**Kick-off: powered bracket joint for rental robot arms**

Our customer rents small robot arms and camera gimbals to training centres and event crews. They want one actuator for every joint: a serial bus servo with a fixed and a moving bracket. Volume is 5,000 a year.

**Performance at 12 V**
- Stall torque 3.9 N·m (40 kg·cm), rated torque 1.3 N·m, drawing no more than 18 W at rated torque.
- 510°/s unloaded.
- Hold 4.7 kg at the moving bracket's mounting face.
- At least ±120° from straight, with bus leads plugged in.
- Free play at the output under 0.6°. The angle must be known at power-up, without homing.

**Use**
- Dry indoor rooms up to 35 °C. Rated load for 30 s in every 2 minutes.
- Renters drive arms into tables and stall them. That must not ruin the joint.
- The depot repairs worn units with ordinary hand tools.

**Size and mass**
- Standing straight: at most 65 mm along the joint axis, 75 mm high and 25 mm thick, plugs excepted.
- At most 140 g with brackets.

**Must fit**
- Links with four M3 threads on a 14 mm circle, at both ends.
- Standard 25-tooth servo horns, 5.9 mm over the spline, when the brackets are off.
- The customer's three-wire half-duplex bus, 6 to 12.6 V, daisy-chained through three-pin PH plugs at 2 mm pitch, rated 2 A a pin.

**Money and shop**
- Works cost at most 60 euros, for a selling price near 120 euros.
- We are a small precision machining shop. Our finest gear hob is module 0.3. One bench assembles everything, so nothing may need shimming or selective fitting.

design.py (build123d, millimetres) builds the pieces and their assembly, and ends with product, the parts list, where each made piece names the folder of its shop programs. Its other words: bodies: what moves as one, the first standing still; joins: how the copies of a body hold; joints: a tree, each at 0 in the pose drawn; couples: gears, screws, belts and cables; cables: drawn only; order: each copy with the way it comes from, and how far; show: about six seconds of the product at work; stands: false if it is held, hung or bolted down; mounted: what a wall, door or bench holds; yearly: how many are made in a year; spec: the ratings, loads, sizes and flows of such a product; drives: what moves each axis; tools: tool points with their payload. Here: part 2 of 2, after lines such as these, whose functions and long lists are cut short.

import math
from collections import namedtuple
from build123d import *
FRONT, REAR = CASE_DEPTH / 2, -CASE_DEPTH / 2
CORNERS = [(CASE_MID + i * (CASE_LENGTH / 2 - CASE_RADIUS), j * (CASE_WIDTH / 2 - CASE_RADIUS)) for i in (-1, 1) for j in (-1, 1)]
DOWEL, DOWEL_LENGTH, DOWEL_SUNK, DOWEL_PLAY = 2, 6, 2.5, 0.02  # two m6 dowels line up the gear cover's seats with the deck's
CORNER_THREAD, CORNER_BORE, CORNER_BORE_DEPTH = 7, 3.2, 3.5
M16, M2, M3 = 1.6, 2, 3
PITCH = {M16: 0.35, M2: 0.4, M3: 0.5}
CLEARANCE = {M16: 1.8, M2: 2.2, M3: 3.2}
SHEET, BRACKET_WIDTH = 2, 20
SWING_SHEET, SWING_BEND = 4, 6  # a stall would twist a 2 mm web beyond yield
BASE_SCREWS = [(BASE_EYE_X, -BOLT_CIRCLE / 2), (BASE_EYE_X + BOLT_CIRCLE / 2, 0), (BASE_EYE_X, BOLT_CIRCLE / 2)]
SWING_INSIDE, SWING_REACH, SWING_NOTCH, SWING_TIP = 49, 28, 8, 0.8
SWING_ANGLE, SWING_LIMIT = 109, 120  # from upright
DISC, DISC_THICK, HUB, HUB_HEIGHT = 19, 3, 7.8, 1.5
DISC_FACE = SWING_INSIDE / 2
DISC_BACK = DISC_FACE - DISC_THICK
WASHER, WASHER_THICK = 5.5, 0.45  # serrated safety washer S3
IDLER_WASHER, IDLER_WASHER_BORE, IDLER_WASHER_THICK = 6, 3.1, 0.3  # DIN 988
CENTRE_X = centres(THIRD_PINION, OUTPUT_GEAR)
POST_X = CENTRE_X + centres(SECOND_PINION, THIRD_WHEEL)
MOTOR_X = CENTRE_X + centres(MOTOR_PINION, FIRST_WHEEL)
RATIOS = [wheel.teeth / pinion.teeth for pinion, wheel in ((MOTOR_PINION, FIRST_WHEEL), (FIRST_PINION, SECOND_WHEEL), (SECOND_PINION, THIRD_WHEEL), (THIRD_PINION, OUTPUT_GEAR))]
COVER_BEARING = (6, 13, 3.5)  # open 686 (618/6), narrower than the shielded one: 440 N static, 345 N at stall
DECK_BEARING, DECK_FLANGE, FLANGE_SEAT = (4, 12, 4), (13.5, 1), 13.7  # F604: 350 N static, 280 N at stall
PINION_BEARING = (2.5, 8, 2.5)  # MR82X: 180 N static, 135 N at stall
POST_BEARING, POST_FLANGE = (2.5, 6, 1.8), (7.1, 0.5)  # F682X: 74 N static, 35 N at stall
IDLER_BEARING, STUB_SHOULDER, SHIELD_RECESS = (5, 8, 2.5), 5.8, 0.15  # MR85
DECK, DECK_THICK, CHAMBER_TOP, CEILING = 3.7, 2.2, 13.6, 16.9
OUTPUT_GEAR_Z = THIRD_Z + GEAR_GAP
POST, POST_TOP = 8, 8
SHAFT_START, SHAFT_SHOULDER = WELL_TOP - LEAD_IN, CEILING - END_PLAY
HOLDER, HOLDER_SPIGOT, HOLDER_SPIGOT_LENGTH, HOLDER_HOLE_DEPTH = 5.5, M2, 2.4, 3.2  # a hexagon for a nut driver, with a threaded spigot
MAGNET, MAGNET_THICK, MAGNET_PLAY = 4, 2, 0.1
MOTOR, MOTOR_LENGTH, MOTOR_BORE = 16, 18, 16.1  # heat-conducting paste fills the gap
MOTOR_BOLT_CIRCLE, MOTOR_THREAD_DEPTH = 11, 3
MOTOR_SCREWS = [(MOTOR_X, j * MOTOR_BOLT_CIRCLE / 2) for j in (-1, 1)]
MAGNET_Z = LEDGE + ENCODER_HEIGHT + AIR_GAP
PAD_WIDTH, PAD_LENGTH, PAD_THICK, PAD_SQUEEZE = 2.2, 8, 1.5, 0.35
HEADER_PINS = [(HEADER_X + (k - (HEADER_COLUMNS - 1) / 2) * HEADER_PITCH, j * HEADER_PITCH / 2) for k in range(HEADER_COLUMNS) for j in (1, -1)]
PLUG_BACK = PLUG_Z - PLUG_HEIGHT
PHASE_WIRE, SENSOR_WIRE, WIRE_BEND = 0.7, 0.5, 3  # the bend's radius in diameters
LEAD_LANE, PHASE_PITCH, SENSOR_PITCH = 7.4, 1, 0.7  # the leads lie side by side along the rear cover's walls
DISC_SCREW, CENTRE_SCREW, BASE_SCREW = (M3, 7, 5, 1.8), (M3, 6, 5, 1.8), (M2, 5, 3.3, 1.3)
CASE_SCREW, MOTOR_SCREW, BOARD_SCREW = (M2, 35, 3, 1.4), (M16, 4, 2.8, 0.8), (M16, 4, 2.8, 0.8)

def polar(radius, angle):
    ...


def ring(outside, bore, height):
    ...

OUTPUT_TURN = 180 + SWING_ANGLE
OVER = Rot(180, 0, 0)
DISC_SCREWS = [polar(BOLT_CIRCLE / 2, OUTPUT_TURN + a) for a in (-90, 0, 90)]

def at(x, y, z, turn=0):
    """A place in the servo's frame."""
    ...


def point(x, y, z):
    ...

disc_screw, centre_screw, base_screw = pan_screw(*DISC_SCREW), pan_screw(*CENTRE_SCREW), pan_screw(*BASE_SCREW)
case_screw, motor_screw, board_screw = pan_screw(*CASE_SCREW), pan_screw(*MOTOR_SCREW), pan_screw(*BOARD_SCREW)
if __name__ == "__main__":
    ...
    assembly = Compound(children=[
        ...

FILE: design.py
        *[at(x, y, DECK) * motor_screw for x, y in MOTOR_SCREWS],  # Motor screw
        *[at(x, y, REAR + CORNER_BORE_DEPTH) * OVER * case_screw for x, y in CORNERS],  # Case screw
        at(0, 0, DISC_FACE + HUB_HEIGHT) * ring(WASHER, CLEARANCE[M3], WASHER_THICK),  # Centre washer-1
        at(0, 0, DISC_FACE + HUB_HEIGHT + WASHER_THICK) * centre_screw,  # Centre screw-1
        at(0, 0, -DISC_BACK - IDLER_BEARING[2]) * OVER * ring(IDLER_WASHER, IDLER_WASHER_BORE, IDLER_WASHER_THICK),  # Idler washer-1
        at(0, 0, -DISC_BACK - IDLER_BEARING[2] - IDLER_WASHER_THICK) * OVER * centre_screw,  # Centre screw-2
        *[at(x, y, DISC_FACE + SWING_SHEET) * disc_screw for x, y in DISC_SCREWS],  # Disc screw
        *[at(x, y, -DISC_FACE - SWING_SHEET) * OVER * disc_screw for x, y in DISC_SCREWS],  # Disc screw
        *[at(x, y, FRONT + SHEET) * base_screw for x, y in BASE_SCREWS],  # Base screw
        *[at(x, y, REAR - SHEET) * OVER * base_screw for x, y in BASE_SCREWS],  # Base screw
    ])


# ---------------------------------------------------------------- product
def thread(diameter, start, end, male=False):
    return {"male": male, "d": diameter, "pitch": PITCH[diameter], "from": list(start), "to": list(end)}


def screw(size):
    diameter, length, head, height = size
    name = f"pan head screw M{diameter}x{length}, class 8.8, head {head} x {height}, cross recess, with threadlocking patch"
    return {"bought": name, "material": "steel", "finish": "nickel", "threads": [thread(diameter, (0, 0, 0), (0, 0, -length), True)]}


def made(folder, material, finish):
    return {"folder": folder, "material": material, "finish": finish}


def copies(name, first, last):
    return [f"{name}-{k}" for k in range(first, last + 1)]


def hinge(name, body, x):
    return {"name": name, "type": "hinge", "on": "case", "moves": body, "at": point(x, 0, OUTPUT_GEAR_Z), "axis": [1, 0, 0]}


def wire(diameter, colour, pin, side, lane, drop=0.0):
    """A motor lead, from the plug's back: one bend takes it to that side, a second along the case at y = lane, to the can's rear end."""
    (x, y), least = pin, WIRE_BEND * diameter
    back, across, along = [-1, 0, 0], [0, side, 0], [0, 0, -1]
    z, turn = PLUG_BACK - least - drop, min(lane - side * y - least, 2 * least)
    way = [(x, y, PLUG_BACK, back), (x, y, z + least, back), (x, y + side * least, z, across), (x, side * (lane - turn), z, across), (x + turn, side * lane, z, along),
           (MOTOR_X - math.sqrt((MOTOR / 2) ** 2 - lane**2), side * lane, z, along)]
    places = {tuple(point(*place)): heading for *place, heading in way}
    return {"d": diameter, "finish": f"{colour} plastic", "through": [["case", list(place), heading] for place, heading in places.items()]}


def bearing(name, kind, size, *grams):
    """Its balls, cage and shields count with its outer ring"""
    bought = f"{kind} {'x'.join(map(str, size))}"
    return {f"{name} {ring}": {"bought": bought, "material": "bearing steel", "finish": "steel", "grams": mass} for ring, mass in zip(("outer", "inner"), grams)}


CASE_METAL, SHEET_METAL, GEAR_STEEL, BRASS = "aluminium 6061-T6", "aluminium 5052-H32", "case-hardening steel 16MnCr5", "brass C360"
TOUGH_STEEL = "alloy steel 42CrMo4"  # as sold, 30 HRC: the thin first wheel needs no quench, and runs against a case-hardened pinion
MOTOR_NAME = "brushless motor 1618, 12 V, 23600 rpm, 4.7 mN m/A, 2.5 ohm, with Hall sensors, a 10k thermistor in its winding, and leads"
PLUG_NAME = "polarised wire-to-board connector, 2 x 6 contacts, 1.25 mm pitch, 2.8 A a contact"
FRONT_WAY, REAR_WAY = [1, 0, 0], [-1, 0, 0]

product = {
    "name": "Brushless serial bus servo with brackets",
    "yearly": 5000,
    "pieces": {
        "Base bracket": made("base_bracket", SHEET_METAL, "anodised aluminium"),
        "Swing bracket": made("swing_bracket", SHEET_METAL, "anodised aluminium"),
        "Gear cover": made("gear_cover", CASE_METAL, "black anodised"),
        "Middle housing": made("middle_housing", CASE_METAL, "black anodised"),
        "Rear cover": made("rear_cover", CASE_METAL, "black anodised"),
        "Drive disc": made("drive_disc", CASE_METAL, "anodised aluminium"),
        "Idler disc": made("idler_disc", CASE_METAL, "anodised aluminium"),
        "Output shaft": made("output_shaft", GEAR_STEEL, "steel"),
        "Third pinion": made("third_pinion", GEAR_STEEL, "steel"),
        "Third wheel": made("third_wheel", GEAR_STEEL, "steel"),
        "Second pinion": made("second_pinion", GEAR_STEEL, "steel"),
        "Second wheel": made("second_wheel", GEAR_STEEL, "steel"),
        "First pinion": made("first_pinion", GEAR_STEEL, "steel"),
        "First wheel": made("first_wheel", TOUGH_STEEL, "steel"),
        "Motor pinion": made("motor_pinion", GEAR_STEEL, "steel"),
        "Pin bush": made("pin_bush", BRASS, "brass"),
        "Magnet holder": {**made("magnet_holder", BRASS, "brass"), "threads": [thread(M2, (0, 0, SHAFT_START - MAGNET_Z), (0, 0, SHAFT_START - MAGNET_Z + HOLDER_SPIGOT_LENGTH), True)]},
        "Control board": made("control_board", "FR4", "green"),
        # The motor also has copper windings, magnets and bearings of its own
        "Motor": {"bought": MOTOR_NAME, "material": "steel", "finish": "steel", "grams": 15, "threads": [thread(M16, (0, y, 0), (0, y, -MOTOR_THREAD_DEPTH)) for _, y in MOTOR_SCREWS]},
        "Motor rotor": {"bought": MOTOR_NAME, "material": "steel", "finish": "steel", "grams": 4},
        "Encoder magnet": {"bought": f"NdFeB N35SH disc {MAGNET}x{MAGNET_THICK}, magnetised across its diameter, 150 C", "material": "sintered steel", "finish": "nickel"},
        "Dowel": {"bought": f"ISO2338 {DOWEL}x{DOWEL_LENGTH}"},
        **bearing("Cover bearing", "open ball bearing 686", COVER_BEARING, 1.3, 0.5),
        **bearing("Deck bearing", "flanged ball bearing F604ZZ", DECK_BEARING, 2, 0.5),
        **bearing("Pinion bearing", "open ball bearing MR82X", PINION_BEARING, 0.4, 0.1),
        **bearing("Post bearing", "flanged open ball bearing F682X", POST_BEARING, 0.2, 0.05),
        **bearing("Idler bearing", "ball bearing MR85ZZ", IDLER_BEARING, 0.25, 0.1),
        "Motor socket": {"bought": f"shrouded header of a {PLUG_NAME}", "material": "PA6", "finish": "black plastic", "grams": 0.25},  # with its pins
        "Motor plug": {"bought": f"crimp housing of a {PLUG_NAME}", "material": "PA6", "finish": "black plastic", "grams": 0.2},  # with its contacts
        "Bus socket": {"bought": "JST PH socket S3B-PH-K, 3 pins", "material": "PA6", "finish": "white plastic", "grams": 0.25},  # PA66 round tinned brass pins
        "Thermal pad": {"bought": f"self-adhesive soft gap pad {PAD_THICK} mm, 3 W/mK, die-cut", "material": "silicone", "finish": "grey rubber"},  # at its free thickness; the MOSFETs squeeze it by a quarter
        "Centre washer": {"bought": "serrated safety washer S3, 3.2x5.5x0.45", "material": "spring steel", "finish": "nickel"},
        "Idler washer": {"bought": "shim washer DIN 988 3x6x0.3", "material": "spring steel", "finish": "steel"},
        "Disc screw": screw(DISC_SCREW),
        "Centre screw": screw(CENTRE_SCREW),
        "Base screw": screw(BASE_SCREW),
        "Case screw": screw(CASE_SCREW),
        "Motor screw": screw(MOTOR_SCREW),
        "Board screw": screw(BOARD_SCREW),
    },
    "bodies": {
        "case": ["Base bracket-1", "Middle housing-1", "Gear cover-1", "Rear cover-1"],
        "swing": ["Swing bracket-1", "Output shaft-1", "Drive disc-1", "Idler disc-1", "Magnet holder-1", "Encoder magnet-1", "Centre screw-1", "Centre washer-1",
                  "Cover bearing inner-1", "Deck bearing inner-1", "Idler bearing outer-1", *copies("Disc screw", 1, 6)],
        "third gear": ["Third pinion-1", "Third wheel-1"],
        "second gear": ["Second pinion-1", "Second wheel-1", "Pinion bearing inner-1", "Post bearing inner-1"],
        "first gear": ["First pinion-1", "First wheel-1"],
        "rotor": ["Motor rotor-1", "Motor pinion-1"],
    },
    "joins": [
        *[[f"{stage} pinion-1", f"{stage} wheel-1", "press"] for stage in ("First", "Second", "Third")],
        ["Motor pinion-1", "Motor rotor-1", "glue"],  # retaining compound; the flat carries the torque
        ["Drive disc-1", "Output shaft-1", "press"],
        ["Pin bush-1", "Middle housing-1", "press"],
        ["Pin bush-2", "Gear cover-1", "press"],
        *[[dowel, "Middle housing-1", "press"] for dowel in copies("Dowel", 1, 2)],
        ["Post bearing outer-1", "Middle housing-1", "press"],
        ["Cover bearing outer-1", "Gear cover-1", "press"],
        ["Deck bearing outer-1", "Middle housing-1", "press"],
        ["Idler bearing outer-1", "Idler disc-1", "press"],
        ["Magnet holder-1", "Output shaft-1", "glue"],  # threadlocker on its M2 thread
        ["Encoder magnet-1", "Magnet holder-1", "glue"],
        ["Thermal pad-1", "Rear cover-1", "glue"],  # by its own adhesive film
        ["Bus socket-1", "Control board-1", "solder"],
        ["Bus socket-2", "Control board-1", "solder"],
        ["Motor socket-1", "Control board-1", "solder"],
        ["Motor plug-1", "Motor socket-1", "press"],  # by the grip of its contacts
    ],
    "joints": [
        # The limits are set in the controller, where the swing web leaves the bus leads 5.8 mm beside the case; without brackets the shaft turns endlessly.
        {**hinge("swing", "swing", 0), "range": [-SWING_LIMIT - SWING_ANGLE, SWING_LIMIT - SWING_ANGLE]},
        hinge("third gear", "third gear", CENTRE_X),
        hinge("second gear", "second gear", POST_X),
        hinge("first gear", "first gear", CENTRE_X),
        hinge("rotor", "rotor", MOTOR_X),
    ],
    "couples": [
        {"follows": "third gear", "drive": "swing", "ratio": -RATIOS[3], "between": ["Third pinion-1", "Output shaft-1"]},
        {"follows": "second gear", "drive": "third gear", "ratio": -RATIOS[2], "between": ["Second pinion-1", "Third wheel-1"]},
        {"follows": "first gear", "drive": "second gear", "ratio": -RATIOS[1], "between": ["First pinion-1", "Second wheel-1"]},
        {"follows": "rotor", "drive": "first gear", "ratio": -RATIOS[0], "between": ["Motor pinion-1", "First wheel-1"]},
    ],
    # 23600 rpm / 254 = 93 rpm, before the train's drag. Under rated load the controller slows the joint to keep within 18 W.
    # Teeth and journals leave 0.45 degrees of backlash at the output.
    # The rated torque loses 11 W, so it holds for intermittent use only, unless the next link takes the heat away. The controller cuts the motor at
    # 70 C on the board or 110 C in the winding, and to a fifth after 2 s stalled
    "drives": [{"joint": "swing", "by": ["Motor-1", "Motor rotor-1"], "rated": 1.3, "peak": 3.9, "speed": 510, "brake": False}],
    "tools": [{"on": "Swing bracket-1", "at": point(*polar(SWING_REACH, OUTPUT_TURN), 0), "payload_kg": 4.7}],
    # Supply: 6 to 12.6 V from the bus, through either socket, 1.5 A rated and 4.4 A stalled; the sockets are joined pin to pin.
    #   A socket pin is rated 2 A steady, so it bears the stall current only for the 2 s that the controller allows, and a chain that draws more
    #   than 2 A is fed from a hub, a lead to each servo. The bus lead, its controller and the stop button that breaks this supply are outside the servo.
    # Motor rail: behind a 5 A fuse, with 66 uF and a 13 V suppressor, which takes braking and plugging surges, and blows the fuse on a reversed supply.
    # 3.3 V, 30 mA: from the board's regulator, for controller, encoder, bus buffer, thermistor and Hall sensors.
    # Motor: a bridge of six MOSFETs, 5 A steady, over a 5 milliohm shunt, by two 26 AWG leads a phase, each crimped in its own contact of the motor's plug (5.6 A a pair).
    # Hall sensors and winding thermistor: 3.3 V, ground, three timer inputs and an analogue input, by six 32 AWG leads in the same plug.
    # Encoder: on the board, 1.4 mm from the shaft's magnet, read over I2C. There is no brake and no fan; no lead crosses the joint.
    "cables": [
        *[wire(PHASE_WIRE, ("yellow", "red", "blue")[k // 2], pin, 1, LEAD_LANE - PHASE_PITCH * (k // 2), PHASE_PITCH * (k % 2)) for k, pin in enumerate(HEADER_PINS[:6])],
        *[wire(SENSOR_WIRE, "black", pin, -1, LEAD_LANE - SENSOR_PITCH * (k // 2), SENSOR_PITCH * (2 - k % 2)) for k, pin in enumerate(HEADER_PINS[6:])],
    ],
    "order": [
        {"put": ["Middle housing-1"]},
        {"put": ["Pin bush-1", *copies("Dowel", 1, 2)], "from": FRONT_WAY, "travel": 12},  # each bush is sized with a ball after pressing
        {"put": ["Deck bearing outer-1", "Deck bearing inner-1"], "from": FRONT_WAY, "travel": 12},
        {"put": ["Post bearing outer-1", "Post bearing inner-1"], "from": FRONT_WAY, "travel": 6},
        {"group": "motor", "steps": [{"put": ["Motor-1", "Motor rotor-1"]}, {"put": ["Motor pinion-1"], "from": FRONT_WAY, "travel": 5}]},
        {"put": ["@motor"], "from": REAR_WAY, "travel": 25},  # its can is coated with heat-conducting paste
        {"put": copies("Motor screw", 1, 2), "from": FRONT_WAY, "travel": 15},
        {"group": "first gear", "steps": [{"put": ["First wheel-1"]}, {"put": ["First pinion-1"], "from": FRONT_WAY, "travel": 4}]},
        {"put": ["@first gear"], "path": [[0, 0, POST / 2], [10, 0, 0]]},  # down beside the post, then in under it
        {"group": "second gear", "steps": [{"put": ["Second wheel-1"]}, {"put": ["Second pinion-1"], "from": FRONT_WAY, "travel": 6}]},
        {"put": ["@second gear"], "from": FRONT_WAY, "travel": 14},
        {"put": ["Output shaft-1"], "from": FRONT_WAY, "travel": 25},
        {"group": "third gear", "steps": [{"put": ["Third wheel-1"]}, {"put": ["Third pinion-1"], "from": REAR_WAY, "travel": 8}]},
        {"put": ["@third gear"], "from": FRONT_WAY, "travel": 25},
        {"put": ["Pinion bearing outer-1", "Pinion bearing inner-1"], "from": FRONT_WAY, "travel": 4},
        {"group": "cover", "steps": [{"put": ["Gear cover-1"]}, {"put": ["Pin bush-2"], "from": REAR_WAY, "travel": 16},
                                     {"put": ["Cover bearing outer-1", "Cover bearing inner-1"], "from": REAR_WAY, "travel": 18}]},
        {"put": ["@cover"], "from": FRONT_WAY, "travel": 22},
        {"group": "magnet", "steps": [{"put": ["Magnet holder-1"]}, {"put": ["Encoder magnet-1"], "from": REAR_WAY, "travel": 5}]},
        {"put": ["@magnet"], "from": REAR_WAY, "travel": 20},
        {"group": "board", "steps": [{"put": ["Control board-1"]}, {"put": ["Motor socket-1"], "from": REAR_WAY, "travel": 6},
                                     {"put": copies("Bus socket", 1, 2), "from": REAR_WAY, "travel": 6}]},
        {"put": ["@board"], "from": REAR_WAY, "travel": 15},
        {"put": copies("Board screw", 1, 2), "from": REAR_WAY, "travel": 15},
        {"put": ["Motor plug-1"], "from": REAR_WAY, "travel": 5},
        {"group": "rear cover", "steps": [{"put": ["Rear cover-1"]}, {"put": ["Thermal pad-1"], "from": FRONT_WAY, "travel": 4}]},
        {"put": ["@rear cover"], "from": REAR_WAY, "travel": 10},
        {"put": copies("Case screw", 1, 4), "from": REAR_WAY, "travel": 45},
        {"put": ["Drive disc-1"], "from": FRONT_WAY, "travel": 6},
        {"put": ["Centre washer-1"], "from": FRONT_WAY, "travel": 4},
        {"put": ["Centre screw-1"], "from": FRONT_WAY, "travel": 8},
        {"group": "idler", "steps": [{"put": ["Idler disc-1"]}, {"put": ["Idler bearing outer-1", "Idler bearing inner-1"], "from": FRONT_WAY, "travel": 5}]},
        {"put": ["@idler"], "from": REAR_WAY, "travel": 6},
        {"put": ["Idler washer-1"], "from": REAR_WAY, "travel": 6},
        {"put": ["Centre screw-2"], "from": REAR_WAY, "travel": 10},
        {"put": ["Base bracket-1"], "from": [0, 0, -1], "travel": 24},
        {"put": copies("Base screw", 1, 3), "from": FRONT_WAY, "travel": 12},
        {"put": copies("Base screw", 4, 6), "from": REAR_WAY, "travel": 12},
        {"put": ["Swing bracket-1"], "from": [0, *polar(1, 90 + SWING_ANGLE)], "travel": 20},
        {"put": copies("Disc screw", 1, 3), "from": FRONT_WAY, "travel": 8},
        {"put": copies("Disc screw", 4, 6), "from": REAR_WAY, "travel": 8},
    ],
    "show": [
        {"move": {"swing": -SWING_ANGLE}, "seconds": 1.2},
        {"move": {"swing": -SWING_ANGLE - SWING_LIMIT}, "seconds": 1.4},
        {"move": {"swing": SWING_LIMIT - SWING_ANGLE}, "seconds": 2.4},
        {"move": {"swing": 0}, "seconds": 1},
    ],
    "stands": False,
    "mounted": ["Base bracket-1"],  # its web is screwed to the link before it
    "spec": {"grams": 125, "volts": 12, "watts": 18, "loads": [{"joint": "swing", "newton_metres": 3.9}], "mates": [["Base bracket-1", "PCD 14"], ["Swing bracket-1", "PCD 14"]]},
}
